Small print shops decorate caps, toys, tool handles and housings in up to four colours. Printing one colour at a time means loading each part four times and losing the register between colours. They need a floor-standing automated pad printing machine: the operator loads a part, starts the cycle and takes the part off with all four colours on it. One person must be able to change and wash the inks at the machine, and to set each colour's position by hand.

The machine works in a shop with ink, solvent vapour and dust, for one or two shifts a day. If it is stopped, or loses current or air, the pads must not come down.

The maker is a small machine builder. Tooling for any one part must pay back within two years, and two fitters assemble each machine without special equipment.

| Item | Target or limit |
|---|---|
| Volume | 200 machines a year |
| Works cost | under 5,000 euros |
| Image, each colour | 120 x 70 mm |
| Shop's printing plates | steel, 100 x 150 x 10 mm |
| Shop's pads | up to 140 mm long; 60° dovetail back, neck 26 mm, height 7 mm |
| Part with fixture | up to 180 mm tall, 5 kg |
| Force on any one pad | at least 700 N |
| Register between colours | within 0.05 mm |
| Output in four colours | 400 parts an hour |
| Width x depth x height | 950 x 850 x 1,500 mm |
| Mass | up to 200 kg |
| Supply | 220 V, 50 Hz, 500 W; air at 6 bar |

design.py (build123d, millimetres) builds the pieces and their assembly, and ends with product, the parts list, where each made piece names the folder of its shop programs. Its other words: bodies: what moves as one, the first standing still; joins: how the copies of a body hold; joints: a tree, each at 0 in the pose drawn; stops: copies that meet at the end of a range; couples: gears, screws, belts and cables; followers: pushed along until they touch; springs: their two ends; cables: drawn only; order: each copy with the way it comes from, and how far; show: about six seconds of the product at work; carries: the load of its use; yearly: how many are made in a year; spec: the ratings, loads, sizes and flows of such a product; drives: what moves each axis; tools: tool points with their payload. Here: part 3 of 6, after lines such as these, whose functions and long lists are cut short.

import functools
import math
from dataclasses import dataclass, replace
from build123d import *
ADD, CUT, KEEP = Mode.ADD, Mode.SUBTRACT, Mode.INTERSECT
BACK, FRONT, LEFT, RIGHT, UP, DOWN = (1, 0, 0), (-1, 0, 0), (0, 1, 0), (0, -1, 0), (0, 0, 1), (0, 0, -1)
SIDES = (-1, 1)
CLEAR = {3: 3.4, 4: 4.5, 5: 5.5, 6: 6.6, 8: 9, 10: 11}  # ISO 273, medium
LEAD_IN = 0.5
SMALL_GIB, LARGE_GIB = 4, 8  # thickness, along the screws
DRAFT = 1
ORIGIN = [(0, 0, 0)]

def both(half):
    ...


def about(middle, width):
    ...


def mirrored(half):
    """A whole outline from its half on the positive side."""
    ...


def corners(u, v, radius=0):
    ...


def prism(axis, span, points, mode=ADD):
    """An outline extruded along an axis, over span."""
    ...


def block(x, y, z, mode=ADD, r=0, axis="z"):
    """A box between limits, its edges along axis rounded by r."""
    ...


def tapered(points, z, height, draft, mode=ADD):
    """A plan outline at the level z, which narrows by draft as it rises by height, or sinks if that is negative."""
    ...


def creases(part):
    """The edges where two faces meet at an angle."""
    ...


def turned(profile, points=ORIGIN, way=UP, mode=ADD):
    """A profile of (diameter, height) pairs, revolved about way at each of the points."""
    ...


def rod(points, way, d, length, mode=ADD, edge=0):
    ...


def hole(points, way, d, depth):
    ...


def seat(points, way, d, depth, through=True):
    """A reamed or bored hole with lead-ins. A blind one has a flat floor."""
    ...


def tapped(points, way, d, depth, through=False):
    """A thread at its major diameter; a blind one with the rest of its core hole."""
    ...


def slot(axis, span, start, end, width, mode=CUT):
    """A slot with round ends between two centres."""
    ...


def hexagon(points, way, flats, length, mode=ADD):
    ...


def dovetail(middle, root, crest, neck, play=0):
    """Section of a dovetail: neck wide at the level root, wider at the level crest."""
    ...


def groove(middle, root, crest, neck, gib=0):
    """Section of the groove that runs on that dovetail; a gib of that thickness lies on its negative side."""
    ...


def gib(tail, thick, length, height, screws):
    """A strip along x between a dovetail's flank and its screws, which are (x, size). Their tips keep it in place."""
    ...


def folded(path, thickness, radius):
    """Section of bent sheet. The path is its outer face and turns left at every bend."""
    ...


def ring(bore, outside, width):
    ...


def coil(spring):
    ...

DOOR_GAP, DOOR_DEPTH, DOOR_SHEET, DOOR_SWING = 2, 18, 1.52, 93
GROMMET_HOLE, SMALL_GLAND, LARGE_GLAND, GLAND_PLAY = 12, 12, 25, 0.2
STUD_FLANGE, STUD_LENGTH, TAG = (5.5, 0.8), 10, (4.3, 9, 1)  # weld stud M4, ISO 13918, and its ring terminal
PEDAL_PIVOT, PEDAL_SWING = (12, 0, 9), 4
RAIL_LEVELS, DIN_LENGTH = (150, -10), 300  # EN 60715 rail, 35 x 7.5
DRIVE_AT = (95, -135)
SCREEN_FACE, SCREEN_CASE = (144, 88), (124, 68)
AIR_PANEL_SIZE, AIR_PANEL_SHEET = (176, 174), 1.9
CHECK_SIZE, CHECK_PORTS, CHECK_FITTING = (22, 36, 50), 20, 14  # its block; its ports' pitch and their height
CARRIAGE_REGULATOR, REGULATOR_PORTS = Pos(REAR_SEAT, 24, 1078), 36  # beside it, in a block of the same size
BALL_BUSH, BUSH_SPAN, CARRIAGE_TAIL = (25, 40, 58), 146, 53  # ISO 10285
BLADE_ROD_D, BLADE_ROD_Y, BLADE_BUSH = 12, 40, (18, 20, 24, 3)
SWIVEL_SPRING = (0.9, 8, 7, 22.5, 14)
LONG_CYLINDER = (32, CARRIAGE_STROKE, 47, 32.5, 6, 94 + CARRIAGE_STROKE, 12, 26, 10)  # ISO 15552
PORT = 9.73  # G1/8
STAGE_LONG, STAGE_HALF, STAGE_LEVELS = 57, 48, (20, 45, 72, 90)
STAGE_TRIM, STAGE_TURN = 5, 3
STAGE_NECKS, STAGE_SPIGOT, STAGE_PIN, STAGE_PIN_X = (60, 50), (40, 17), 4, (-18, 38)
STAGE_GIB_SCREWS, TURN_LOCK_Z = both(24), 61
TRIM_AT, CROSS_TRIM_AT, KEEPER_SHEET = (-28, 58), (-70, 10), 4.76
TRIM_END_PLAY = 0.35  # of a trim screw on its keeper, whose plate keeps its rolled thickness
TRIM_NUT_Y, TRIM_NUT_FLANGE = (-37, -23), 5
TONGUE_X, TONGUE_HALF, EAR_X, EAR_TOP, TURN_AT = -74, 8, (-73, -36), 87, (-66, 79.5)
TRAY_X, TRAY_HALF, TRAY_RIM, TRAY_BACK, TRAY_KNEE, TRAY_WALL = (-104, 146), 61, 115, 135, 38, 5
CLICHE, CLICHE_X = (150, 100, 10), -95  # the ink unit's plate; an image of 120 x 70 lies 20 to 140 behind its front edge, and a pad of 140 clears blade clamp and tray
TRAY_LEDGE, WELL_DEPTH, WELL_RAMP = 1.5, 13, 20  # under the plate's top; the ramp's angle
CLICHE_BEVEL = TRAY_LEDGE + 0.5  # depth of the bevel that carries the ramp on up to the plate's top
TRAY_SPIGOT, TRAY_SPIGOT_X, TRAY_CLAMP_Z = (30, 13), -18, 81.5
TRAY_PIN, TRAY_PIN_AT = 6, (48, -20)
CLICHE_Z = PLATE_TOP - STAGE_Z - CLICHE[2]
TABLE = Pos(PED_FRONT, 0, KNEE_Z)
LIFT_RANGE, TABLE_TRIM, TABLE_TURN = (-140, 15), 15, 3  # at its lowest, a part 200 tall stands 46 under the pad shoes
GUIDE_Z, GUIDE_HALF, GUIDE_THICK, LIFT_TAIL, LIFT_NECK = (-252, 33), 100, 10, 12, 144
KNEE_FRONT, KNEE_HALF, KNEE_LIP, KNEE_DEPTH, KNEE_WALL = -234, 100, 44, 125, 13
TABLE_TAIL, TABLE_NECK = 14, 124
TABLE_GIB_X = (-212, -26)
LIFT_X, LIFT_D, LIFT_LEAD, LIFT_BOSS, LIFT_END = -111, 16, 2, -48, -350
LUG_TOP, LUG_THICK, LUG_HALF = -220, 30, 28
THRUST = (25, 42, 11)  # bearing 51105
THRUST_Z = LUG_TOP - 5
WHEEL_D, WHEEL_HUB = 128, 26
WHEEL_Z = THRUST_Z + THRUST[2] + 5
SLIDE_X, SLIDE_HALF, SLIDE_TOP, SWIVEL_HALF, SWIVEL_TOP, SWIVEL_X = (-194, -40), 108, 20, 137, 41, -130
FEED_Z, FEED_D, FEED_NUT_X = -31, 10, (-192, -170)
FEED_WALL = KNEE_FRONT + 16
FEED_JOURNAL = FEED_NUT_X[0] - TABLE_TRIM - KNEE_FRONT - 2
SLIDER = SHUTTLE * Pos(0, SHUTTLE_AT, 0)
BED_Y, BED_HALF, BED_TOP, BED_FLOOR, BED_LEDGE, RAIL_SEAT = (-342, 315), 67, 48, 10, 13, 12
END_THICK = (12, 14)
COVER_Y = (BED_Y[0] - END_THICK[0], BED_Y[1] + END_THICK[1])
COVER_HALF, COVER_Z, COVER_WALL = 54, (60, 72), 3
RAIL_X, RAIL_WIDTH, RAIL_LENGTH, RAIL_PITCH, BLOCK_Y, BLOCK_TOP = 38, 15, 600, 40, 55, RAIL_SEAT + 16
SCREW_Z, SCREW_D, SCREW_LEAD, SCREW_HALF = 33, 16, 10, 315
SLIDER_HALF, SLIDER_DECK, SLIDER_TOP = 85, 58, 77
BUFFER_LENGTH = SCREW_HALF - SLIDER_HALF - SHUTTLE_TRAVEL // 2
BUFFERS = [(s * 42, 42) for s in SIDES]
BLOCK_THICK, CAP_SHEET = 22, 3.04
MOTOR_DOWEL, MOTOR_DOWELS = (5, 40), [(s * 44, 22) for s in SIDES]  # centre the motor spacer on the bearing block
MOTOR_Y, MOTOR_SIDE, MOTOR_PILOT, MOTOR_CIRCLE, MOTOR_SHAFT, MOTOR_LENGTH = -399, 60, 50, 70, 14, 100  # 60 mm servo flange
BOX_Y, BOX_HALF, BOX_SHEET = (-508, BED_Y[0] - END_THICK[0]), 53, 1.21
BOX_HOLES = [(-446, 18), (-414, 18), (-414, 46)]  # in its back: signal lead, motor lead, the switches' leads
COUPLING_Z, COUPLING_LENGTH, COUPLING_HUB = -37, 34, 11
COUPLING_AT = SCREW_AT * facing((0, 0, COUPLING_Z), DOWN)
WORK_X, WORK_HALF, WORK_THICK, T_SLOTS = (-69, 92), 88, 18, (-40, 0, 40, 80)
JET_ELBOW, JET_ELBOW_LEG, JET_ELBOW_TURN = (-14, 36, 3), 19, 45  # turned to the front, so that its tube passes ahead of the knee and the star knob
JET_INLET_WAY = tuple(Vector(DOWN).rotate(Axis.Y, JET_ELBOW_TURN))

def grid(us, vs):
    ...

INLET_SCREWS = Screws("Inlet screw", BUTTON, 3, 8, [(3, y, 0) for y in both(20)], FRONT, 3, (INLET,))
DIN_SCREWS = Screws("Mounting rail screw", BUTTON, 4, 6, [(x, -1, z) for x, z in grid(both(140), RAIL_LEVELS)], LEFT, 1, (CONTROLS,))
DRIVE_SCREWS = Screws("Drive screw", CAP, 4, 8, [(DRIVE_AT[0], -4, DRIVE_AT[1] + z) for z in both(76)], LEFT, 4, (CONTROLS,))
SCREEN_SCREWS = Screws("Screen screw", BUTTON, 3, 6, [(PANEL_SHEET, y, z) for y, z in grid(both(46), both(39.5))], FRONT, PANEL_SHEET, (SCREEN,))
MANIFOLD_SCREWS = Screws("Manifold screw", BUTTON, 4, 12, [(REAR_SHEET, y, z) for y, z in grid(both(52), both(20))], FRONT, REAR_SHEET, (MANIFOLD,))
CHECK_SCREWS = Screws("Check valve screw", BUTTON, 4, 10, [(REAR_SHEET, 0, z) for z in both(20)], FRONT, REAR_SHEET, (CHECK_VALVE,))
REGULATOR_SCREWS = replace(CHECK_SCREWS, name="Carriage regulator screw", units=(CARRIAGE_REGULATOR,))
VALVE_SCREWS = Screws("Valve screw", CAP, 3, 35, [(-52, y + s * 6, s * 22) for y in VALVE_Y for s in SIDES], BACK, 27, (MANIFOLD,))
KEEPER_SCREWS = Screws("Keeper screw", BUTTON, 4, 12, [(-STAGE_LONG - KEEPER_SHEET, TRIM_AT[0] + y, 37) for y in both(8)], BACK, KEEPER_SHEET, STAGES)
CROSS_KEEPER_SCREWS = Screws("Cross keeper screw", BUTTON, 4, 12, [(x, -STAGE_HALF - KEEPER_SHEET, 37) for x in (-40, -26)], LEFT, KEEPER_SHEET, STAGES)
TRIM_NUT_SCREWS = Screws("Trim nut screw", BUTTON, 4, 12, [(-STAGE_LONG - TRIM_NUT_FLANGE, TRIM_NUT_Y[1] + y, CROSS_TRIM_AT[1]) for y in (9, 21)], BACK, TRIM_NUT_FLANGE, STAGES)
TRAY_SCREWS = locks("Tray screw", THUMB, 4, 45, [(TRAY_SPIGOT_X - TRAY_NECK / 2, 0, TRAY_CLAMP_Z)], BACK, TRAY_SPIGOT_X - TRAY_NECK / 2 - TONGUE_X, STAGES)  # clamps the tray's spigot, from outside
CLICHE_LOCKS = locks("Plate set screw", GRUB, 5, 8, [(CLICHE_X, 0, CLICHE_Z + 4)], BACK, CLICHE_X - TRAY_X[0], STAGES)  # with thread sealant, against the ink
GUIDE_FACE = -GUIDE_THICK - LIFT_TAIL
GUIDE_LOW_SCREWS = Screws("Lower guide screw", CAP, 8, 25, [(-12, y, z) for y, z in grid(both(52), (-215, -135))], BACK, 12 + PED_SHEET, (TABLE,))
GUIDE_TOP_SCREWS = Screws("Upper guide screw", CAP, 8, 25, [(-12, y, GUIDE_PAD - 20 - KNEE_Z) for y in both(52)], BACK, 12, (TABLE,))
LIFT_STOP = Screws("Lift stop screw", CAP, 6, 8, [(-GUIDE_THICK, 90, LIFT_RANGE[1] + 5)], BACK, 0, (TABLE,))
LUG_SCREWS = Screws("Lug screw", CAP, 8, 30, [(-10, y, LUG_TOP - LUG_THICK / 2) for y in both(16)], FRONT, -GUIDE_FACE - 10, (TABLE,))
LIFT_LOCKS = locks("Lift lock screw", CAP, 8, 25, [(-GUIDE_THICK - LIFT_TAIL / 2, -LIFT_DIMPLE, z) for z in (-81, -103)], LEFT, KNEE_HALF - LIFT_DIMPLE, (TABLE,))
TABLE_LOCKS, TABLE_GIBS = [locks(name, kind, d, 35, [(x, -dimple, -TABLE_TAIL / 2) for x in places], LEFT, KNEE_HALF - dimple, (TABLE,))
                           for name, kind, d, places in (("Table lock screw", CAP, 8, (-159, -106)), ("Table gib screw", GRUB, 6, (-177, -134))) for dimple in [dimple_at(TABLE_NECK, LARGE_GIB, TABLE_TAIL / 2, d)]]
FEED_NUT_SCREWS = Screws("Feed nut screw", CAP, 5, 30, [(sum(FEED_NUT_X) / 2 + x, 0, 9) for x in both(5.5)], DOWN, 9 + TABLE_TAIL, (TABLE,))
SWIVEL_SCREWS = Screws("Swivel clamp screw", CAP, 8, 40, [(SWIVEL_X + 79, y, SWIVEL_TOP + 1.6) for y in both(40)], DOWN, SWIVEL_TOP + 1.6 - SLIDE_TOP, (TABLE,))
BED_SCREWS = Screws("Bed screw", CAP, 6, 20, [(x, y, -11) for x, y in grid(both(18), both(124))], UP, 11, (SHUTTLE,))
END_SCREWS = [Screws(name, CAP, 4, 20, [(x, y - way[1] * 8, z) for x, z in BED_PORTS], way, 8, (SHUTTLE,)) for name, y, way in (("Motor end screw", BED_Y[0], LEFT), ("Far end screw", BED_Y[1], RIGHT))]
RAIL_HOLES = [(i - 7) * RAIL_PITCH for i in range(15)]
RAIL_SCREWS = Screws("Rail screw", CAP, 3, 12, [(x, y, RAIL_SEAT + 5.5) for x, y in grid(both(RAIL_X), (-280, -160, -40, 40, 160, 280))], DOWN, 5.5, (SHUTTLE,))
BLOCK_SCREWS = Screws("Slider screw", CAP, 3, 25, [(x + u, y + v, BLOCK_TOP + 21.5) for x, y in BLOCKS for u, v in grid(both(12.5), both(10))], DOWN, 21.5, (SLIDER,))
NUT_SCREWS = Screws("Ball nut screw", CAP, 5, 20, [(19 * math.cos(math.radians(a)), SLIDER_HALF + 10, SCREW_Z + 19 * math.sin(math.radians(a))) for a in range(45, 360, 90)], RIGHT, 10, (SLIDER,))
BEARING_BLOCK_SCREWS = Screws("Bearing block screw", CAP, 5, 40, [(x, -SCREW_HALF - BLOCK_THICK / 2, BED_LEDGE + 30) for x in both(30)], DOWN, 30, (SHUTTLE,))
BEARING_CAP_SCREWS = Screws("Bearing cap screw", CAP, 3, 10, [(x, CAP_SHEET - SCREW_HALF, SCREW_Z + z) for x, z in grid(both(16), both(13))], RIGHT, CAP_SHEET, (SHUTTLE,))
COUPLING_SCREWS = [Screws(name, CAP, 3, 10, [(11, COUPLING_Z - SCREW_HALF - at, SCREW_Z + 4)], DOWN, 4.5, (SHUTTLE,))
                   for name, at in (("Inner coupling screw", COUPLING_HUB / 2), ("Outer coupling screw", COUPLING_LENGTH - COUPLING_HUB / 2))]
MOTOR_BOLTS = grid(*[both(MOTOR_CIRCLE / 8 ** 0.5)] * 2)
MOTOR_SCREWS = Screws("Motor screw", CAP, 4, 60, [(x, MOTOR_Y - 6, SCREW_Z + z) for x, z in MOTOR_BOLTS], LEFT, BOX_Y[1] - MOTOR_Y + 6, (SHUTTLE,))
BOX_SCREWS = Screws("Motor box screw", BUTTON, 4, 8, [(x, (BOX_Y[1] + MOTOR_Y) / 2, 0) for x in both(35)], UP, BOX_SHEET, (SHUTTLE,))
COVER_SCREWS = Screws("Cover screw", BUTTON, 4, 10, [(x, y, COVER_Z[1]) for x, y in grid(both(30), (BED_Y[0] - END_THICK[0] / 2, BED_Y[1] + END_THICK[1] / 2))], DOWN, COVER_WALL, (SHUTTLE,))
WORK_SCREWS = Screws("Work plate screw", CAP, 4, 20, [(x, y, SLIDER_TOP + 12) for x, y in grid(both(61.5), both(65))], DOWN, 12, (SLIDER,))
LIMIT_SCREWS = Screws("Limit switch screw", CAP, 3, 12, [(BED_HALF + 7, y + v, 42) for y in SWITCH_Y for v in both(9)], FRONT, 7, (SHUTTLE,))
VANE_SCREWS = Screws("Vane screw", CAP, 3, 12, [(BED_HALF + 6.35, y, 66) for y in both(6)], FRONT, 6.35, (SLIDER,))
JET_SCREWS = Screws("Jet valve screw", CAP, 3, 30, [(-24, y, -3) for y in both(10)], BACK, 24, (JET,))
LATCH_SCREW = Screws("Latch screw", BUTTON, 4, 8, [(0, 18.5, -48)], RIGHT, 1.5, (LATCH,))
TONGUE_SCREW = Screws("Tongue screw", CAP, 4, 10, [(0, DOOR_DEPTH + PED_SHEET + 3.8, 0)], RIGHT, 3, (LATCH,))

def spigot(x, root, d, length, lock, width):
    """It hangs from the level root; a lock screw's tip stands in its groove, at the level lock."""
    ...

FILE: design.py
def make_swivel_top():
    """Its tongue lies between the swivel screw and the spring; the tray screw runs inside it."""
    low, high = STAGE_LEVELS[2:]
    front = EAR_X[1] + 4
    with BuildPart() as top:
        prism("z", (low, high), [(x, y, r) for y, x, r in mirrored([(TONGUE_HALF, TONGUE_X, 0), (TONGUE_HALF, front, 10), (STAGE_HALF, front, 0), (STAGE_HALF, STAGE_LONG, 0)])])
        spigot(0, low, STAGE_SPIGOT[0], STAGE_SPIGOT[1] - 0.5, TURN_LOCK_Z, 6)
        hole([(STAGE_PIN_X[1], 0, low)], UP, STAGE_PIN + round(2 * STAGE_PIN_X[1] * math.sin(math.radians(STAGE_TURN))), high - low)  # the stop pin ends the swivel
        seat([(TRAY_SPIGOT_X, 0, high)], DOWN, TRAY_SPIGOT[0], TRAY_SPIGOT[1] + 0.5, False)
        hole([(*TRAY_PIN_AT, high)], DOWN, TRAY_PIN - 0.02, high - low)
        TRAY_SCREWS.tap(TRAY_SPIGOT_X - TONGUE_X - 10)
    return top.part


def make_swivel_spring():
    return coil(SWIVEL_SPRING)


def make_trim_keeper():
    y, z = TRIM_AT
    x = (-STAGE_LONG - KEEPER_SHEET, -STAGE_LONG)
    with BuildPart() as keeper:
        block(x, about(y, 28), (31, z + 8), r=3, axis="x")
        slot("x", x, (y, z), (y + 20, z), 6.3)
        KEEPER_SCREWS.clear()
    return keeper.part


def make_cross_keeper():
    """Reaches from the cross slide's side down in front of the beam."""
    (x, z), y = CROSS_TRIM_AT, (-STAGE_HALF - KEEPER_SHEET, -STAGE_HALF)
    with BuildPart() as keeper:
        prism("y", y, [(x - 9, z - 7, 2), (x + 11, z - 7, 2), (x + 11, STAGE_LEVELS[0] + 2, 3), (-42, 31, 3), (-20, 31, 3), (-20, 43, 3), (-STAGE_LONG, 43, 3), (x - 9, z + 8, 6)])
        slot("y", y, (x, z), (x, z - 20), 6.3)
        CROSS_KEEPER_SCREWS.clear()
    return keeper.part


def make_trim_nut():  # on the beam's front
    (x, z), (start, end), face, last = CROSS_TRIM_AT, TRIM_NUT_Y, -STAGE_LONG - TRIM_NUT_FLANGE, TRIM_NUT_SCREWS.seats[-1][1] + 6
    with BuildPart() as nut:
        prism("z", about(z, 14), [(-STAGE_LONG, start), (-STAGE_LONG, last), (face, last), (face, end, 3.5), (x - 6, end), (x - 6, start)])
        tapped([(x, start, z)], LEFT, 6, end - start + 4, True)
        TRIM_NUT_SCREWS.clear()
    return nut.part


def make_trim_screw():
    """Its neck runs in the keeper, between the knob and the collar."""
    neck = KEEPER_SHEET + TRIM_END_PLAY
    with BuildPart() as screw:
        turned([(0, -24), (4.6, -24), (6, -23.3), (6, -5), (4.6, -5), (4.6, -3), (11, -3), (11, 0), (6, 0), (6, neck), (11, neck), (11, 13), (19, 13), (19, 24), (17, 25), (0, 25)])
    return screw.part


def tray_outside(stock):
    """Parted at the front rim, with stock under it."""
    floor, (x0, x1) = STAGE_LEVELS[3], TRAY_X
    with BuildPart() as outside:
        tapered(corners(TRAY_X, both(TRAY_HALF), 8), TRAY_RIM, floor - stock - TRAY_RIM, 2)
        tapered(corners(TRAY_X, both(TRAY_HALF), 8), TRAY_RIM, TRAY_BACK - TRAY_RIM, 2)
        prism("y", both(TRAY_HALF + 1), [(x0 - 1, TRAY_RIM), (TRAY_KNEE, TRAY_RIM), (x1, TRAY_BACK), (x0 - 1, TRAY_BACK + 1)], CUT)
        prism("y", both(TRAY_HALF + 1), [(x1 - 26, floor - 5), (x1 + 1, floor - 5), (x1 + 1, TRAY_RIM + 1)], CUT)
        if stock:
            d, end = TRAY_SPIGOT[0] + 2 * stock, floor - TRAY_SPIGOT[1] - stock
            turned([(0, end), (d - 1, end), (d, floor), (0, floor)], [(TRAY_SPIGOT_X, 0, 0)])
    return outside.part


def tray_blank(stock):
    """The casting: a ledge for the plate, with stock in its seat, and a ramp from there down into the ink well."""
    floor, level = STAGE_LEVELS[3], CLICHE_Z + CLICHE[2]
    x0, x1 = TRAY_X
    dam, ledge, well = CLICHE_X + CLICHE[0], level - TRAY_LEDGE, level - WELL_DEPTH
    foot = dam + (ledge - well) / math.tan(math.radians(WELL_RAMP))
    with BuildPart() as hollow:
        tapered(corners((x0 + TRAY_WALL - 1, x1 - TRAY_WALL + 1.2), both(TRAY_HALF - TRAY_WALL + 1), 5), TRAY_BACK + 5, well - TRAY_BACK - 5, 2)
        prism("y", both(TRAY_HALF), [(x0, ledge), (dam, ledge, 6), (foot, well, 10), (x1 - 25, well, 6), (x1, TRAY_RIM + 8), (x1, TRAY_BACK + 5), (x0, TRAY_BACK + 5)], KEEP)
        fillet([e for e in creases(hollow.part) if e.center().Z < TRAY_BACK], 2)
    with BuildPart() as blank:
        add(tray_outside(stock))
        add(hollow.part, mode=CUT)
        if stock:
            tapered(corners((CLICHE_X + stock, dam - stock), both(CLICHE[1] / 2 - stock), 5), level, stock - CLICHE[2], 2, CUT)
    return blank.part


TRAY_SEAT = (CLICHE_X - 0.5, CLICHE_X + CLICHE[0]), both(CLICHE[1] / 2 + 0.15), (CLICHE_Z, CLICHE_Z + CLICHE[2])
FINGER_NOTCHES = [((TRAY_SEAT[0][1] - 20, TRAY_SEAT[0][1] + 32), (s * 34, s * 54), (CLICHE_Z - 5, TRAY_SEAT[2][1]), 6.5) for s in SIDES]  # from the well to under the plate's rear corners


def make_ink_tray():
    """Its floor is closed; spigot and pin bring it back to its place after washing."""
    floor, socket = STAGE_LEVELS[3], TRAY_PIN + 0.03
    with BuildPart() as tray:
        add(tray_blank(0))
        spigot(TRAY_SPIGOT_X, floor, *TRAY_SPIGOT, TRAY_CLAMP_Z, 5)
        block(*TRAY_SEAT, CUT, 5)
        for *limits, radius in FINGER_NOTCHES:
            block(*limits, CUT, radius)
        turned([(0, 0), (socket, 0), (socket, 5), (0, 5 + 0.3 * TRAY_PIN)], [(*TRAY_PIN_AT, floor)], UP, CUT)
        CLICHE_LOCKS.tap(CLICHE_X - TRAY_X[0] + 2)
    return tray.part


def make_etched_plate(stock=0):
    """The roller climbs the bevel at its rear edge, and the blade runs down it; with stock, it is still to be ground."""
    rear, top = CLICHE_X + CLICHE[0], CLICHE_Z + CLICHE[2]
    with BuildPart() as plate:
        block((CLICHE_X, rear), both(CLICHE[1] / 2), (CLICHE_Z - stock, top + stock), r=6)
        if not stock:
            prism("y", both(CLICHE[1] / 2), [(rear - CLICHE_BEVEL / math.tan(math.radians(WELL_RAMP)), top), (rear, top - CLICHE_BEVEL), (rear, top)], CUT)
    return plate.part


# ---------------------------------------------------------------- table

def lift_dovetail(shape, *gib_thickness):
    return [(x, y) for y, x in shape(0, -GUIDE_THICK, GUIDE_FACE, LIFT_NECK, *gib_thickness)]


def make_lift_guide():
    with BuildPart() as guide:
        block((-GUIDE_THICK, 0), both(GUIDE_HALF), GUIDE_Z)
        prism("z", GUIDE_Z, lift_dovetail(dovetail))
        for screws in (GUIDE_LOW_SCREWS, GUIDE_TOP_SCREWS):
            screws.clear(-GUIDE_FACE - 12, 12)
        LUG_SCREWS.clear(10)
        LIFT_STOP.tap(GUIDE_THICK)
    return guide.part


def make_lift_lug():
    with BuildPart() as lug:
        prism("z", (LUG_TOP - LUG_THICK, LUG_TOP), [(GUIDE_FACE, -LUG_HALF), (GUIDE_FACE, LUG_HALF), (LIFT_X - LUG_HALF, LUG_HALF, 20), (LIFT_X - LUG_HALF, -LUG_HALF, 20)])
        seat([(LIFT_X, 0, LUG_TOP)], DOWN, THRUST[1] + 0.1, LUG_TOP - THRUST_Z, False)
        hole([(LIFT_X, 0, LUG_TOP)], DOWN, THRUST[0], LUG_THICK)
        LUG_SCREWS.tap()
    return lug.part


def make_lift_nut():
    """Stands on the thrust bearing; its pilot runs in the lug."""
    pilot, hub, flange = THRUST[0] - 0.06, WHEEL_HUB - 0.02, WHEEL_Z - THRUST_Z - THRUST[2]
    with BuildPart() as nut:
        turned([(LIFT_D, -24), (pilot - 1, -24), (pilot, -23.5), (pilot, 0), (40, 0), (40, flange), (hub, flange), (hub, flange + 17.5), (hub - 1, flange + 18), (LIFT_D, flange + 18)])
    return nut.part


def knee_blank(stock):
    """The casting, parted at its top; stock is left there and at the back."""
    back = -GUIDE_THICK + stock
    with BuildPart() as hollow:
        tapered(corners((KNEE_FRONT + 15, GUIDE_FACE - 10), both(KNEE_HALF - KNEE_WALL + 1), 12), -KNEE_DEPTH - 1, KNEE_DEPTH + 1 - TABLE_TAIL - 10, 2)
        turned([(0, LIFT_BOSS), (34, LIFT_BOSS), (38, 0), (0, 0)], [(LIFT_X, 0, 0)], UP, CUT)
        fillet(hollow.edges().group_by(Axis.Z)[-1], 4)
    with BuildPart() as blank:
        tapered(corners((KNEE_FRONT, 0), both(KNEE_HALF + 1), 6), 3, -KNEE_DEPTH - 3, DRAFT)
        prism("y", both(KNEE_HALF + 2), [(KNEE_FRONT - 1, stock), (KNEE_FRONT - 1, -KNEE_LIP), (-130, -KNEE_LIP, 130), (-34, -KNEE_DEPTH, 6), (back, -KNEE_DEPTH), (back + stock * 0.8, stock)], KEEP)
        add(hollow.part, mode=CUT)
    return blank.part


KNEE_WINDOW = (FEED_WALL, FEED_NUT_X[1] + TABLE_TRIM), both(16), (-KNEE_LIP - 2, -TABLE_TAIL)  # the feed nut hangs through here
KNEE_NOTCH = (GUIDE_FACE - 18, 0), both(LUG_HALF + 10), (-KNEE_DEPTH - 20, LUG_TOP - LIFT_RANGE[0])  # passes over the lug and lands on it


def make_knee():
    """Its ways are masked for painting."""
    with BuildPart() as knee:
        add(knee_blank(0))
        prism("x", (KNEE_FRONT - 1, 0), groove(0, 0, -TABLE_TAIL, TABLE_NECK, LARGE_GIB), CUT)
        prism("z", (-KNEE_DEPTH, 0), lift_dovetail(groove, LARGE_GIB), CUT)
        block(*KNEE_WINDOW, CUT, 5)
        block(*KNEE_NOTCH, CUT, 8.5, "x")
        turned([(0, 0), (22, 0), (22, 3), (FEED_D, 3), (FEED_D, 20), (0, 20)], [(KNEE_FRONT - 1, 0, FEED_Z)], BACK, CUT)
        tapped([(LIFT_X, 0, LIFT_BOSS)], UP, 12, 22)
        LIFT_LOCKS.tap(KNEE_HALF - LIFT_NECK / 2 + 5, 2)
        for screws in (TABLE_LOCKS, TABLE_GIBS):
            screws.tap(KNEE_HALF - TABLE_NECK / 2 + 5, 2)
            screws.clear(through=screws.length - 20)
    return knee.part


LIFT_GIB_Z = (-KNEE_DEPTH + 2, -TABLE_TAIL - 2)


def make_lift_gib():
    low, high = LIFT_GIB_Z
    return gib(LIFT_TAIL, LARGE_GIB, high - low, LIFT_TAIL / 2, [(z - (low + high) / 2, LIFT_LOCKS.d) for _, _, z in LIFT_LOCKS.seats])


def make_table_gib():
    front, back = TABLE_GIB_X
    return gib(TABLE_TAIL, LARGE_GIB, back - front, TABLE_TAIL / 2, [((front + back) / 2 - x, s.d) for s in (TABLE_LOCKS, TABLE_GIBS) for x, _, _ in s.seats])


def make_table_slide():
    with BuildPart() as slide:
        block(SLIDE_X, both(SLIDE_HALF), (0, SLIDE_TOP))
        prism("x", SLIDE_X, dovetail(0, 0, -TABLE_TAIL, TABLE_NECK))
        seat([(SWIVEL_X, 0, SLIDE_TOP)], DOWN, 9.98, SLIDE_TOP + TABLE_TAIL)
        tapped([(SLIDE_X[0], y, SLIDE_TOP / 2) for y in both(60)], BACK, 4, 8)  # for a job's own stop or scale
        FEED_NUT_SCREWS.clear(SLIDE_TOP - 9)
        SWIVEL_SCREWS.tap(SLIDE_TOP + TABLE_TAIL)
    return slide.part


def make_feed_nut():
    with BuildPart() as nut:
        block(FEED_NUT_X, both(10), (FEED_Z - 8, -TABLE_TAIL))
        tapped([(FEED_NUT_X[0], 0, FEED_Z)], BACK, FEED_D, FEED_NUT_X[1] - FEED_NUT_X[0], True)
        FEED_NUT_SCREWS.tap(-TABLE_TAIL - FEED_Z)
    return nut.part


def make_feed_screw():
    """From its flange: the knob's thread outward, the journal and the feed thread inward."""
    journal, tip = FEED_JOURNAL, FEED_NUT_X[1] + TABLE_TRIM - KNEE_FRONT - 4
    with BuildPart() as screw:
        turned([(0, -tip), (8, -tip), (FEED_D, 1 - tip), (FEED_D, -journal - 1), (7.8, -journal - 1), (7.8, 2 - journal), (FEED_D - 0.04, 2 - journal), (FEED_D - 0.04, 0), (18, 0), (18, 4), (7.8, 4), (7.8, 7), (FEED_D, 7), (FEED_D, 17), (8, 18), (0, 18)])
        hole([(0, -FEED_D / 2, 12)], LEFT, 2.98, FEED_D)  # for the knob's pin
    return screw.part


def make_swivel_plate():
    z = (SLIDE_TOP, SWIVEL_TOP)
    with BuildPart() as plate:
        block(SLIDE_X, both(SWIVEL_HALF), z)
        seat([(SWIVEL_X, 0, SLIDE_TOP)], UP, 10.03, SWIVEL_TOP - SLIDE_TOP)
        for x, y, _ in SWIVEL_SCREWS.seats:
            arm = Vector(x - SWIVEL_X, y)
            ends = [Vector(SWIVEL_X, 0) + arm.rotate(Axis.Z, s * (TABLE_TURN - 0.32)) for s in SIDES]
            slot("z", z, *[(p.X, p.Y) for p in ends], CLEAR[8])
        BED_SCREWS.on(TABLE).clear(SWIVEL_TOP - SLIDE_TOP - BED_SCREWS.grip)
    return plate.part


# ---------------------------------------------------------------- shuttle

def bed_section(stock=0):
    """With two fine grooves in each side. Each rail lies in a milled groove, against its inner edge; with stock, these are still to be cut."""
    x, datum, far = BED_HALF, RAIL_X - RAIL_WIDTH / 2, RAIL_X + RAIL_WIDTH / 2 + 0.5
    grooves = [p for z in (17, 31) for p in ((x, z - 0.8), (x - 0.8, z), (x, z + 0.8))]
    seats = [(RAIL_X + 11, BED_LEDGE), (RAIL_X + 11, BED_LEDGE + stock)] if stock else [(far, BED_LEDGE), (far, RAIL_SEAT), (datum, RAIL_SEAT), (datum, BED_LEDGE)]
    return mirrored([(x, 0), *grooves, (x, BED_TOP), (x - 10, BED_TOP), (x - 10, 36), (x - 5, 33), (x - 5, BED_LEDGE), *seats, (27, BED_LEDGE + stock), (27, BED_FLOOR)])


def make_shuttle_bed():
    with BuildPart() as bed:
        prism("y", BED_Y, bed_section())
        RAIL_SCREWS.tap(RAIL_SEAT)
        BEARING_BLOCK_SCREWS.tap(BED_LEDGE)
        BED_SCREWS.tap(BED_FLOOR)
        LIMIT_SCREWS.tap(10)
        for screws in END_SCREWS:
            screws.tap()
    return bed.part


def cover_inside():
    return [(COVER_HALF - COVER_WALL, COVER_Z[0]), (COVER_HALF - COVER_WALL, COVER_Z[0] + 2.5), (COVER_HALF - 11, COVER_Z[1] - COVER_WALL)]


def cover_section():
    outside = mirrored([(COVER_HALF, COVER_Z[0]), (COVER_HALF, COVER_Z[0] + 4), (COVER_HALF - 10, COVER_Z[1])])
    return outside + mirrored(cover_inside())[::-1]


def make_shuttle_cover():
    with BuildPart() as cover:
        prism("y", COVER_Y, cover_section())
        COVER_SCREWS.clear()
    return cover.part


def end_plate(y):
    """The outline of both ends of the bed."""
    prism("y", y, mirrored([(BED_HALF, 0), (BED_HALF, BED_TOP), (COVER_HALF - 16, COVER_Z[1] - COVER_WALL)]))
    COVER_SCREWS.tap()

def make_motor_end():
    with BuildPart() as end:
        end_plate((BED_Y[0] - END_THICK[0], BED_Y[0]))
        hole([(0, BED_Y[0], SCREW_Z)], RIGHT, 36, END_THICK[0])
        hole([(x, BED_Y[0], z) for x, z in MOTOR_DOWELS], RIGHT, MOTOR_DOWEL[0] + 1, END_THICK[0])
        END_SCREWS[0].clear(END_THICK[0] - END_SCREWS[0].grip)
        MOTOR_SCREWS.tap(END_THICK[0])
    return end.part


def make_far_end():
    with BuildPart() as end:
        end_plate((BED_Y[1], BED_Y[1] + END_THICK[1]))
        seat([(0, BED_Y[1], SCREW_Z)], LEFT, 26, 12, False)  # bearing 6000, floating
        END_SCREWS[1].clear(END_THICK[1] - END_SCREWS[1].grip)
        tapped([(x, BED_Y[1], z) for x, z in BUFFERS], LEFT, 4, END_THICK[1], True)
    return end.part


def make_bearing_block():  # two bearings 7001, back to back, hold the ball screw both ways without play; the cap clamps their outer rings
    with BuildPart() as housing:
        block(both(BED_HALF - 12), (-SCREW_HALF - BLOCK_THICK, -SCREW_HALF), (BED_LEDGE, SCREW_Z + 20))
        seat([(0, -SCREW_HALF, SCREW_Z)], RIGHT, 28, 15.96, False)
        hole([(0, -SCREW_HALF, SCREW_Z)], RIGHT, 24, BLOCK_THICK)
        hole([(x, -SCREW_HALF, z) for x, z in MOTOR_DOWELS], RIGHT, MOTOR_DOWEL[0] - 0.02, BLOCK_THICK)
        BEARING_BLOCK_SCREWS.clear(SCREW_Z + 20 - BEARING_BLOCK_SCREWS.seats[0][2])
        BEARING_CAP_SCREWS.tap()
        tapped([(x, -SCREW_HALF, z) for x, z in BUFFERS], RIGHT, 4, 12)
    return housing.part


def make_bearing_cap():
    with BuildPart() as cap:
        block(both(22), (-SCREW_HALF, CAP_SHEET - SCREW_HALF), about(SCREW_Z, 38), r=4, axis="y")
        hole([(0, -SCREW_HALF, SCREW_Z)], LEFT, 24, CAP_SHEET)
        BEARING_CAP_SCREWS.clear()
    return cap.part


def make_motor_spacer():  # houses the coupling, and fills the motor box so that it bears a hand's weight
    half, top = BOX_HALF - BOX_SHEET - 0.5, COVER_Z[1] - BOX_SHEET - 0.4
    with BuildPart() as spacer:
        block(both(half), (MOTOR_Y, BOX_Y[1]), (BOX_SHEET, top), r=2.5, axis="y")
        seat([(0, MOTOR_Y, SCREW_Z)], LEFT, MOTOR_PILOT, BOX_Y[1] - MOTOR_Y)
        hole([(x, MOTOR_Y, z) for x, z in MOTOR_DOWELS], LEFT, MOTOR_DOWEL[0] + 0.03, BOX_Y[1] - MOTOR_Y)
        hole([(*COUPLING_SCREWS[1].seats[0][:2], top)], DOWN, 8, 20)  # reaches the coupling's clamp screw
        MOTOR_SCREWS.clear()
        BOX_SCREWS.tap()
    return spacer.part


def make_motor_box():
    with BuildPart() as box:
        prism("y", BOX_Y, folded([(BOX_HALF, 0), (BOX_HALF, COVER_Z[1]), (-BOX_HALF, COVER_Z[1]), (-BOX_HALF, 0)], BOX_SHEET, 1.5))
        hole([(BOX_HALF, y, z) for y, z in BOX_HOLES], FRONT, SMALL_GLAND + GLAND_PLAY, BOX_SHEET)
    return box.part


def make_motor_box_floor():
    """The box's end and underside."""
    half = BOX_HALF - BOX_SHEET
    with BuildPart() as floor:
        prism("x", both(half), folded([(BOX_Y[0], COVER_Z[1] - BOX_SHEET), (BOX_Y[0], 0), (BOX_Y[1], 0)], BOX_SHEET, 1.5))
        prism("y", BOX_Y, mirrored([(half, 0), (half, COVER_Z[1] - BOX_SHEET, 1.5)]), KEEP)
        BOX_SCREWS.clear()
    return floor.part


def make_slider():
    """Runs under the cover, and reaches round it with two cheeks."""
    inner = BED_HALF - 11
    with BuildPart() as slider:
        prism("y", both(SLIDER_HALF), mirrored([(21, 14), (21, BLOCK_TOP), (inner, BLOCK_TOP), (inner, BED_TOP + 2), (BED_HALF, BED_TOP + 2), (BED_HALF, SLIDER_TOP), (inner, SLIDER_TOP), (inner, SLIDER_DECK)]))
        seat([(0, SLIDER_HALF, SCREW_Z)], RIGHT, 28.03, 49, False)
        hole([(0, SLIDER_HALF, SCREW_Z)], RIGHT, 20, 2 * SLIDER_HALF)
        BLOCK_SCREWS.clear(SLIDER_DECK - BLOCK_SCREWS.seats[0][2])
        for screws, wall in ((NUT_SCREWS, 0), (WORK_SCREWS, 0), (VANE_SCREWS, 11), (JET_SCREWS, 11)):
            screws.on(SLIDER).tap(wall)
    return slider.part


def work_plate_section():
    """With T-slots of 8, DIN 650."""
    top = SLIDER_TOP + WORK_THICK
    half = [(4, top), (4, top - 5), (7.5, top - 5), (7.5, top - 12)]
    return [(WORK_X[0], SLIDER_TOP), (WORK_X[1], SLIDER_TOP), (WORK_X[1], top), *[(x + u, z) for x in T_SLOTS[::-1] for u, z in mirrored(half)], (WORK_X[0], top)]


def make_work_plate():
    with BuildPart() as plate:
        prism("y", both(WORK_HALF), work_plate_section())
        WORK_SCREWS.clear(WORK_THICK - WORK_SCREWS.grip)
    return plate.part


def make_vane():  # trips the home and limit switches
    with BuildPart() as vane:
        block((BED_HALF, BED_HALF + VANE_SCREWS.grip), both(13), (BED_TOP + 2, 73), r=2, axis="x")
        VANE_SCREWS.clear()
    return vane.part


# ---------------------------------------------------------------- bought units, to their catalogue sizes

def cylinder_cap(size):
    return 28 if size is LONG_CYLINDER else 16


def cylinder_ports(size):
    return [(size[2] / 2, 0, z) for z in (-cylinder_cap(size) / 2, cylinder_cap(size) / 2 - size[5])]


def cylinder_holes(size):
    return [((x, y, z), way) for z, way in ((0, DOWN), (-size[5], UP)) for x, y in grid(*[both(size[3] / 2)] * 2)]


def cylinder_body(size):
    """The front face is z = 0 and the rod points up; the ports face +x, the switch groove +y."""
    bore, _, side, _, thread, length, rod_d, *_ = size
    cap = cylinder_cap(size)
    with BuildPart() as body:
        for z, width in (((-cap, 0), side), ((cap - length, -cap), side - 2), ((-length, cap - length), side)):
            block(both(width / 2), both(width / 2), z, r=0.1 * side)
        if size is LONG_CYLINDER:
            rod([(0, 0, -length - 4)], UP, 30, length + 22)
        block(both(2.6), (side / 2 - 6, side / 2), (cap - length, -cap), CUT)
        hole([(0, 0, -cap)], DOWN, bore, length - 2 * cap)
        hole([(0, 0, -cap)], UP, rod_d + 0.1, cap + 18)
        for point, way in cylinder_holes(size):
            hole([point], way, thread, 15)
        hole(cylinder_ports(size), FRONT, PORT, 7)
    return body.part


def cylinder_rod(size):
    bore, stroke, _, _, _, length, rod_d, shoulder, thread = size
    cap = cylinder_cap(size)
    with BuildPart() as part:
        turned([(0, cap - length), (bore - 0.1, cap - length), (bore - 0.1, -cap - stroke), (rod_d, -cap - stroke), (rod_d, shoulder), (0, shoulder)])
        if size is LONG_CYLINDER:
            rod([(0, 0, shoulder)], UP, thread, 22)
        else:
            hole([(0, 0, shoulder)], DOWN, thread, 1.7 * thread)
    return part.part


def make_elbow(orifice=0):
    with BuildPart() as elbow:
        turned([(0, -6), (PORT, -6), (PORT, 0), (11, 0), (11, 16), (8, 18), (0, 18)])
        hexagon(ORIGIN, UP, 13, 4)
        turned([(0, 0), (10, 0), (10, 7), (12, 8), (12, 18), (6.2, 18), (6.2, 8), (0, 8)], [(0, 0, 11.5)], BACK)
        if orifice:
            hole([(0, 0, -6)], UP, orifice, 10)
    return elbow.part


def make_weld_stud():
    flange, thick = STUD_FLANGE
    return solid_of([(0, 0), (flange, 0), (flange, thick), (4, thick), (4, STUD_LENGTH - 0.4), (3.2, STUD_LENGTH), (0, STUD_LENGTH)])


def make_reed_switch():
    with BuildPart() as switch:
        block(both(2.6), (0, 5), both(11))
    return switch.part


def make_flat_switch():
    with BuildPart() as switch:
        block(both(6), (0, 7), both(14), r=1.5, axis="y")
        hole([(0, 0, z) for z in both(9)], LEFT, 3.3, 7)
    return switch.part


def make_ball_bush():
    shaft, outside, length = BALL_BUSH
    with BuildPart() as bush:
        rod(ORIGIN, UP, outside - 0.02, length, edge=0.6)
        for z in (9, length - 10.85):
            turned([(38, 0), (42, 0), (42, 1.85), (38, 1.85)], [(0, 0, z)], UP, CUT)
        hole(ORIGIN, UP, shaft + 0.04, length)
    return bush.part


def make_sintered_bush():
    outside, length, flange, thick = BLADE_BUSH
    with BuildPart() as bush:
        turned([(BLADE_ROD_D + 0.04, thick - length), (outside + 0.02, thick - length), (outside + 0.02, 0), (flange, 0), (flange, thick), (BLADE_ROD_D + 0.04, thick)])
    return bush.part


def nut(d, flats, height):
    with BuildPart() as part:
        hexagon(ORIGIN, UP, flats, height)
        hole(ORIGIN, UP, d, height)
    return part.part


def rail_section(play=0):
    w = RAIL_WIDTH / 2 + play
    return mirrored([(w, 0), (w, 4.5), (w - 1.2, 5.8), (w - 1.2, 6.8), (w, 8), (w, 10 + play)])


def make_rail():
    with BuildPart() as rail:
        prism("y", both(RAIL_LENGTH / 2), rail_section())
        turned([(0, 0), (6, 0), (6, 4.5), (3.5, 4.5), (3.5, 10), (0, 10)], [(0, y, 10) for y in RAIL_HOLES], DOWN, CUT)
    return rail.part


def make_rail_block():
    with BuildPart() as runner:
        block(both(16), both(13.4), (4, 16))
        block(both(15.5), both(21), (4, 15.4))
        prism("y", both(21), rail_section(0.04), CUT)
        hole([(x, y, 16) for x, y in grid(both(12.5), both(10))], DOWN, 3, 4.5)
    return runner.part


def make_ball_screw():
    """Along z from the fixed bearing's shoulder."""
    end = 2 * SCREW_HALF
    with BuildPart() as screw:
        turned([(0, -51), (9, -51), (10, -50.5), (10, -36), (12, -36), (12, 0), (14.4, 0), (SCREW_D, 0.8), (SCREW_D, end - 0.8), (14.4, end), (10.01, end), (10.01, end + 10.5), (9, end + 11), (0, end + 11)])
    return screw.part


def make_ball_nut():
    with BuildPart() as part:
        turned([(SCREW_D + 0.1, -47), (27, -47), (28, -46), (28, 0), (48, 0), (48, 10), (SCREW_D + 0.1, 10)])
        block(both(24), both(20), (-47, 10), KEEP)
        with PolarLocations(19, 4, 45):
            Cylinder(2.75, 20, mode=CUT)
    return part.part


def make_bearing_nut():
    with BuildPart() as part:
        rod(ORIGIN, UP, 16, 7)
        hexagon([(0, 0, 7)], UP, 19, 8)
        hole(ORIGIN, UP, 12, 15)
    return part.part


def make_coupling():
    """Two slit hubs and the disc pack between them."""
    hub, length = COUPLING_HUB, COUPLING_LENGTH
    with BuildPart() as coupling:
        turned([(10, 0), (30, 0), (30, hub), (25, hub), (25, length - hub), (30, length - hub), (30, length), (MOTOR_SHAFT, length), (MOTOR_SHAFT, 16), (10, 16)])
        for screws, z in zip(COUPLING_SCREWS, ((0, hub), (length - hub, length))):
            block((0, 15), both(0.5), z, CUT)
            screws.on(COUPLING_AT).clear(12)
            screws.on(COUPLING_AT).tap(12)
    return coupling.part


def make_servo_motor():
    half = MOTOR_SIDE / 2
    with BuildPart() as motor:
        block(both(half), both(half), (-6, 0), r=3)
        prism("z", (-MOTOR_LENGTH, -6), mirrored([(10, -half), (half, -10), (half, 10), (10, half)]))
        rod(ORIGIN, UP, MOTOR_PILOT - 0.03, 3)
        hole([(x, y, 0) for x, y in MOTOR_BOLTS], DOWN, 4.5, 6)
        hole([(0, 0, 3)], DOWN, MOTOR_SHAFT + 0.1, 75)
        hole([(0, 0, -14)], DOWN, 30.5, 48)
    return motor.part


def make_servo_rotor():
    with BuildPart() as rotor:
        rod([(0, 0, -72)], UP, MOTOR_SHAFT, 102, edge=LEAD_IN)
        rod([(0, 0, -15)], DOWN, 30, 46)
    return rotor.part


def make_buffer():
    with BuildPart() as buffer:
        turned([(0, -10), (4, -10), (4, 0), (15, 0), (15, BUFFER_LENGTH - 2), (12, BUFFER_LENGTH), (0, BUFFER_LENGTH)])
    return buffer.part


def make_lift_screw():
    with BuildPart() as screw:
        turned([(0, LIFT_END - LIFT_BOSS), (LIFT_D - 4, LIFT_END - LIFT_BOSS), (LIFT_D, LIFT_END - LIFT_BOSS + 2), (LIFT_D, 0), (12, 0), (12, 17), (10, 18), (0, 18)])
    return screw.part


def make_handwheel():
    rim = WHEEL_D / 2 - 7
    with BuildPart() as wheel:
        rod(ORIGIN, UP, 38, 18, edge=1)
        for a in (30, 150, 270):
            way = Vector(rim - 10, 0, 12).rotate(Axis.Z, a)
            rod([tuple(Vector(10, 0, 9).rotate(Axis.Z, a))], tuple(way.normalized()), 9, way.length - 2)
        with BuildSketch(Plane.XZ):
            with Locations((rim, 21)):
                RectangleRounded(14, 14, 6.5)
        revolve(axis=Axis.Z)
        hole(ORIGIN, UP, WHEEL_HUB, 18)
        hole([(0, 0, 5)], FRONT, 5, 20)
    return wheel.part


def make_star_knob():
    with BuildPart() as knob:
        with BuildSketch(Plane.XY.offset(17)) as star:
            Circle(25)
            with PolarLocations(30, 7):
                Circle(9, mode=CUT)
            fillet(star.vertices(), 3)
        extrude(amount=17)
        fillet(knob.edges().group_by(Axis.Z)[-1], 2.5)
        rod(ORIGIN, UP, 22, 17)
        hole(ORIGIN, UP, FEED_D, 18)
        hole([(0, -11, 8)], LEFT, 3, 22)
    return knob.part


def make_collar():
    with BuildPart() as collar:
        add(ring(FEED_D, 20, FEED_NUT_X[0] - TABLE_TRIM - FEED_WALL))
        hole([(0, 0, 5.5)], BACK, 5, 10)
    return collar.part


def make_screen():
    with BuildPart() as screen:
        block((-7, 0), both(SCREEN_FACE[0] / 2), both(SCREEN_FACE[1] / 2), r=5, axis="x")
        chamfer(screen.edges().group_by(Axis.X)[0], 1.5)
        block((0, 32), both(SCREEN_CASE[0] / 2), both(SCREEN_CASE[1] / 2), r=2, axis="x")
        block((-7, -6), both(57), both(34), CUT)
        hole([(-7, -64, z) for z in (-15, -5, 5, 15)], BACK, 3.5, 0.6)  # its lamps
        hole([(0, y, z) for _, y, z in SCREEN_SCREWS.seats], FRONT, 3, 5)
    return screen.part


def make_screen_mask():
    with BuildPart() as mask:
        block((-6.8, -6), both(57), both(34))
        block((-6.8, -6), both(48), both(27), CUT)
    return mask.part


def make_screen_glass():
    with BuildPart() as glass:
        block((-6.6, -6), both(48), both(27))
    return glass.part


def solid_of(profile):
    with BuildPart() as part:
        turned(profile)
    return part.part


def make_stop_body():
    return solid_of([(0, -22), (18, -22), (18, -14), (22, -14), (22, 0), (29, 0), (29, 8), (26, 11), (16.1, 11), (16.1, -6), (0, -6)])


def make_stop_head():
    return solid_of([(0, -2), (16, -2), (16, 16), (29, 17), (31, 20), (31, 27), (27, 30), (14, 31.5), (0, 31.5)])


def make_stop_contacts():
    with BuildPart() as contacts:
        block(both(11), both(19), (-47, -15), r=1)
        hole([(0, 0, -15)], DOWN, 18, 7)
    return contacts.part


def make_gauge():
    return solid_of([(0, -30), (10, -30), (10, -24), (42, -24), (42, 0), (54, 0), (54, 7), (50, 11), (41, 11), (41, 9.6), (43, 9.6), (43, 9), (0, 9)])


def make_regulator():
    with BuildPart() as regulator:
        turned([(0, -44), (21, -44), (21, -12), (22, -12), (22, 0), (30, 0), (30, 5), (22, 5), (22, 12), (29, 12), (28, 44), (25, 46), (0, 46)])
        with PolarLocations(15, 12):
            with Locations((0, 0, 32)):
                Cylinder(1.6, 30, mode=CUT)
    return regulator.part


def make_throttle():
    """Stands behind the panel, with its two ports side by side."""
    with BuildPart() as throttle:
        block(both(11.5), both(7), (-20, -AIR_PANEL_SHEET), r=2)
        turned([(0, -AIR_PANEL_SHEET), (10, -AIR_PANEL_SHEET), (10, 6), (4, 6), (4, 11), (9.8, 11), (9.8, 18), (8, 19), (0, 19)])
        hole([(x, 0, -20) for x in both(5.5)], UP, 6.2, 8)
    return throttle.part


def make_filter_head():
    with BuildPart() as head:
        block(both(20), both(20), (-40, 0), r=12)
        turned([(0, -46), (36, -46), (36, -40), (30, -40), (30, 9), (0, 9)])
    return head.part


def make_filter_knob():
    with BuildPart() as knob:
        turned([(0, 9), (29, 9), (28, 50), (25, 52), (0, 52)])
        with PolarLocations(15.4, 10):
            with Locations((0, 0, 36)):
                Cylinder(2, 36, mode=CUT)
    return knob.part


def make_filter_port(length):
    return solid_of([(0, 0), (17, 0), (17, 7), (13, 7), (13, 12), (15, 12), (15, length - 3), (13, length - 3), (13, length), (8.2, length), (8.2, length - 10), (0, length - 10)])


def make_manifold():
    with BuildPart() as manifold:
        block((-25, 0), both(58), both(30))
        turned([(0, 0), (13, 0), (13, 4), (11, 4), (9, 20), (0, 20)], [(-12.5, y, -30) for y in both(40)], DOWN)  # silencers
        turned([(0, 0), (15, 0), (15, 16), (8.2, 16), (8.2, 6), (0, 6)], [(-12.5, -24, -30)], DOWN)  # supply
        hole([(0, y, z) for _, y, z in MANIFOLD_SCREWS.seats], FRONT, 4, 12)
        hole([(-25, y, z) for _, y, z in VALVE_SCREWS.seats], BACK, 3, 10)
    return manifold.part


def valve(coils):
    with BuildPart() as part:
        block((-52, -25), both(9), both(30))
        for s in coils:
            block((-50, -27), both(8), (s * 30, s * 42))
            block((-54, -26), both(9), (s * 42, s * 68), r=2)
        turned([(0, 0), (12, 0), (12, 14), (6.2, 14), (6.2, 4), (0, 4)], [(-52, 0, z) for z in both(10)], FRONT)
        hole([(-52, s * 6, s * 22) for s in SIDES], BACK, 3.3, 27)
    return part.part


def make_check_valve():
    """The lower two ports lie in the line that lifts the pads; the line that lowers them runs through the other two, and opens it."""
    thick, wide, high = CHECK_SIZE
    with BuildPart() as part:
        block((-thick, 0), both(wide / 2), both(high / 2))
        turned([(0, 0), (12, 0), (12, CHECK_FITTING), (6.2, CHECK_FITTING), (6.2, 4), (0, 4)], [(-thick, y, z) for y, z in grid(*[both(CHECK_PORTS / 2)] * 2)], FRONT)
        CHECK_SCREWS.tap()
    return part.part


def make_carriage_regulator():
    """Air enters at the lower port; the knob stands between the two."""
    thick, wide, high = CHECK_SIZE
    with BuildPart() as part:
        block((-thick, 0), both(wide / 2), both(high / 2))
        turned([(0, 0), (12, 0), (12, CHECK_FITTING), (6.2, CHECK_FITTING), (6.2, 4), (0, 4)], [(-thick, 0, z) for z in both(REGULATOR_PORTS / 2)], FRONT)
        rod([(-thick, 0, 0)], FRONT, 18, 20)
        REGULATOR_SCREWS.tap()
    return part.part


def make_pedal_base():
    with BuildPart() as base:
        block((0, 128), both(33), (0, 4), r=3)
        block((6, 116), both(29.5), (4, 14))
        rod([(PEDAL_PIVOT[0], -34, PEDAL_PIVOT[2])], LEFT, 5, 68)
        block((116, 127), both(8), (4, 16), r=2)
        block((-9, 3), both(6), (0, 4), r=2)  # a lug, with the screw that shuts the switch
        turned([(0, 0), (7, 0), (7, 1.2), (4, 2.4), (0, 2.4)], [(-4.5, 0, 4)])
    return base.part


def make_pedal():
    heel = 4 + (121 - PEDAL_PIVOT[0]) * math.sin(math.radians(PEDAL_SWING))
    with BuildPart() as pedal:
        prism("y", both(32), [(0, 5), (30, 5.6), (121, heel), (121, 37, 3), (52, 32, 20), (0, 20, 3)])
        prism("y", both(30), [(2, 0), (122, 0), (122, 25), (119, 25), (119, 34.5), (52, 29.5), (2, 18)], CUT)
        hole([(PEDAL_PIVOT[0], -32, PEDAL_PIVOT[2])], LEFT, 5.1, 64)
        for i in range(6):  # ribs on the slope, studs on the tread
            block(about(9 + 7 * i, 2), both(26), about(22.1 + 1.6 * i, 1.8))
        rod([(62 + 8 * i, 8 * j, 32 + 0.58 * i) for i, j in grid(range(7), range(-3, 4))], UP, 4, 1.6)
    return pedal.part


def make_latch_housing():
    with BuildPart() as housing:
        block(both(14), (-3, 0), about(-26, 90), r=2, axis="y")
        block(both(11), (0, 17), about(-26, 80), r=2, axis="y")
        hole([(0, -3, 0)], LEFT, 10.1, 20)
        LATCH_SCREW.tap(10)
    return housing.part


def make_latch_bracket():
    with BuildPart() as bracket:
        prism("z", about(-48, 20), folded([(14, DOOR_SHEET), (14, 18.5), (-14, 18.5), (-14, DOOR_SHEET)], 1.5, 1))
        LATCH_SCREW.clear()
    return bracket.part


def make_latch_handle():
    end = TONGUE_SCREW.seats[0][1] - TONGUE_SCREW.grip
    with BuildPart() as handle:
        block(both(9), (-6, -3), (-38, 12), r=2, axis="y")
        rod([(0, -3, 0)], LEFT, 10, end + 3)
        block(both(3.5), (end, end + 2.5), both(3.5))
        hole([(0, end + 3, 0)], RIGHT, 4, 13)
    return handle.part


def make_latch_button():
    with BuildPart() as button:
        block(both(8), (-5, -3), (-58, -42), r=2, axis="y")
    return button.part


def make_latch_tongue():
    y = (TONGUE_SCREW.seats[0][1] - TONGUE_SCREW.grip, TONGUE_SCREW.seats[0][1])
    with BuildPart() as tongue:
        block((-58, 9), y, both(9), r=4, axis="y")
        block(both(3.5), (y[0], y[0] + 2.5), both(3.5), CUT)
        TONGUE_SCREW.clear()
    return tongue.part


def grommet(panel):
    size = GROMMET_HOLE
    return solid_of([(8, 2), (size + 2, 2), (size + 4, 0), (size, 0), (size, -panel), (size + 2, -panel), (size, -panel - 2), (8, -panel - 2)])


GLANDS = {SMALL_GLAND: (7, 15, 21, 8, 18, 5), LARGE_GLAND: (17, 30, 30, 10, 32, 6)}  # EN 62444: thickest cable, spanner, height, thread's length, lock nut's spanner and height


def gland(d):
    cable, flats, height, length, _, _ = GLANDS[d]
    with BuildPart() as part:
        turned([(0, -length), (d, -length), (d, 0), (d, 0.3 * height), (0.96 * flats, 0.3 * height), (0.96 * flats, 0.75 * height), (cable + 3, height), (0, height)])
        hexagon(ORIGIN, UP, flats, 0.2 * height)
        hexagon([(0, 0, 0.3 * height)], UP, flats, 0.35 * height)
        hole([(0, 0, height)], DOWN, cable + GLAND_PLAY, height + length)
    return part.part


def gland_nut(d):
    return nut(d, *GLANDS[d][4:])


def make_inlet():
    with BuildPart() as inlet:
        block((0, 3), both(25), both(29), r=4, axis="x")
        block((-26, 0), both(13.8), both(23.8), r=2, axis="x")
        block((-13, 3), both(12), (-21, -4), CUT, 3, "x")  # IEC 60320 C14
        block((3, 7), both(9), (10, 21))
        INLET_SCREWS.clear()
    return inlet.part


def make_plug(d, length):
    """A mated pair in one lead, with its coupling ring in the middle and a cord grip at each end."""
    reach = length / 2
    half = [(d - 2, 0.5), (d, 1.5), (d, 0.4 * reach), (0.82 * d, 0.45 * reach), (0.82 * d, 0.7 * reach), (14, 0.76 * reach), (14, reach - 1), (12, reach), (GLANDS[SMALL_GLAND][0] + GLAND_PLAY, reach)]
    return solid_of([*[(u, reach - z) for u, z in half[::-1]], *[(u, reach + z) for u, z in half]])


def make_din_rail():
    with BuildPart() as rail:
        prism("x", both(DIN_LENGTH / 2), [(y, z) for z, y in mirrored([(13.5, 0), (13.5, -6.5), (17.5, -6.5), (17.5, -7.5), (12.5, -7.5), (12.5, -1)])])
        hole([(x, 0, 0) for x, _, _ in DIN_SCREWS.seats[::2]], RIGHT, CLEAR[4], 1)
    return rail.part


def rail_unit(width, height, depth, pitch):
    """A housing that clips on the mounting rail, with a row of screw terminals along its top and its bottom."""
    count = int(width // pitch)
    with BuildPart() as unit:
        prism("x", both(width / 2), [(y, z) for z, y in mirrored([(height / 2, -3.5), (height / 2, 16 - depth), (height / 2 - 14, 16 - depth), (height / 2 - 14, -depth)])])
        block(both(width / 2), (-7.5, -6.5), both(17.5), CUT)
        block(both(width / 2), (-6.5, 0), both(16.5), CUT)
        hole([((i - (count - 1) / 2) * pitch, 16 - depth, z) for i in range(count) for z in both(height / 2 - 7)], LEFT, 4.5, 4)
    return unit.part


def make_servo_drive():
    with BuildPart() as drive:
        block(both(25), (-4, 0), both(82))
        block(both(25), (-130, -4), both(69), r=2, axis="y")
        for i in range(7):  # heat sink
            block((13, 25), about(-16 - 14 * i, 8), both(69), CUT)
        for z, tall in ((40, 36), (-2, 30), (-45, 22)):  # plugs for mains, motor and encoder
            block((-20, -6), (-142, -130), about(z, tall))
        hole([(0, 0, z - DRIVE_AT[1]) for _, _, z in DRIVE_SCREWS.seats], RIGHT, 5, 4)
    return drive.part


def make_jet_valve():
    with BuildPart() as jet:
        block((-24, 0), both(16), (-9, 9.5), r=1.5)
        rod([(-14, 16, 3)], LEFT, 11, JET_ELBOW[1] - 10)
        turned([(0, 0), (10, 0), (10, 7), (12, 8), (12, JET_ELBOW_LEG), (6.2, JET_ELBOW_LEG), (6.2, 9), (0, 9)], [JET_ELBOW], JET_INLET_WAY)
        JET_SCREWS.clear()
    return jet.part


def make_jet_needle():
    with BuildPart() as needle:
        hexagon(ORIGIN, UP, 13, 7)
        turned([(0, 7), (10, 7), (10, 16), (12, 16), (12, 20), (4, 20), (4, 28), (11, 28), (11, 36), (0, 36)])
    return needle.part
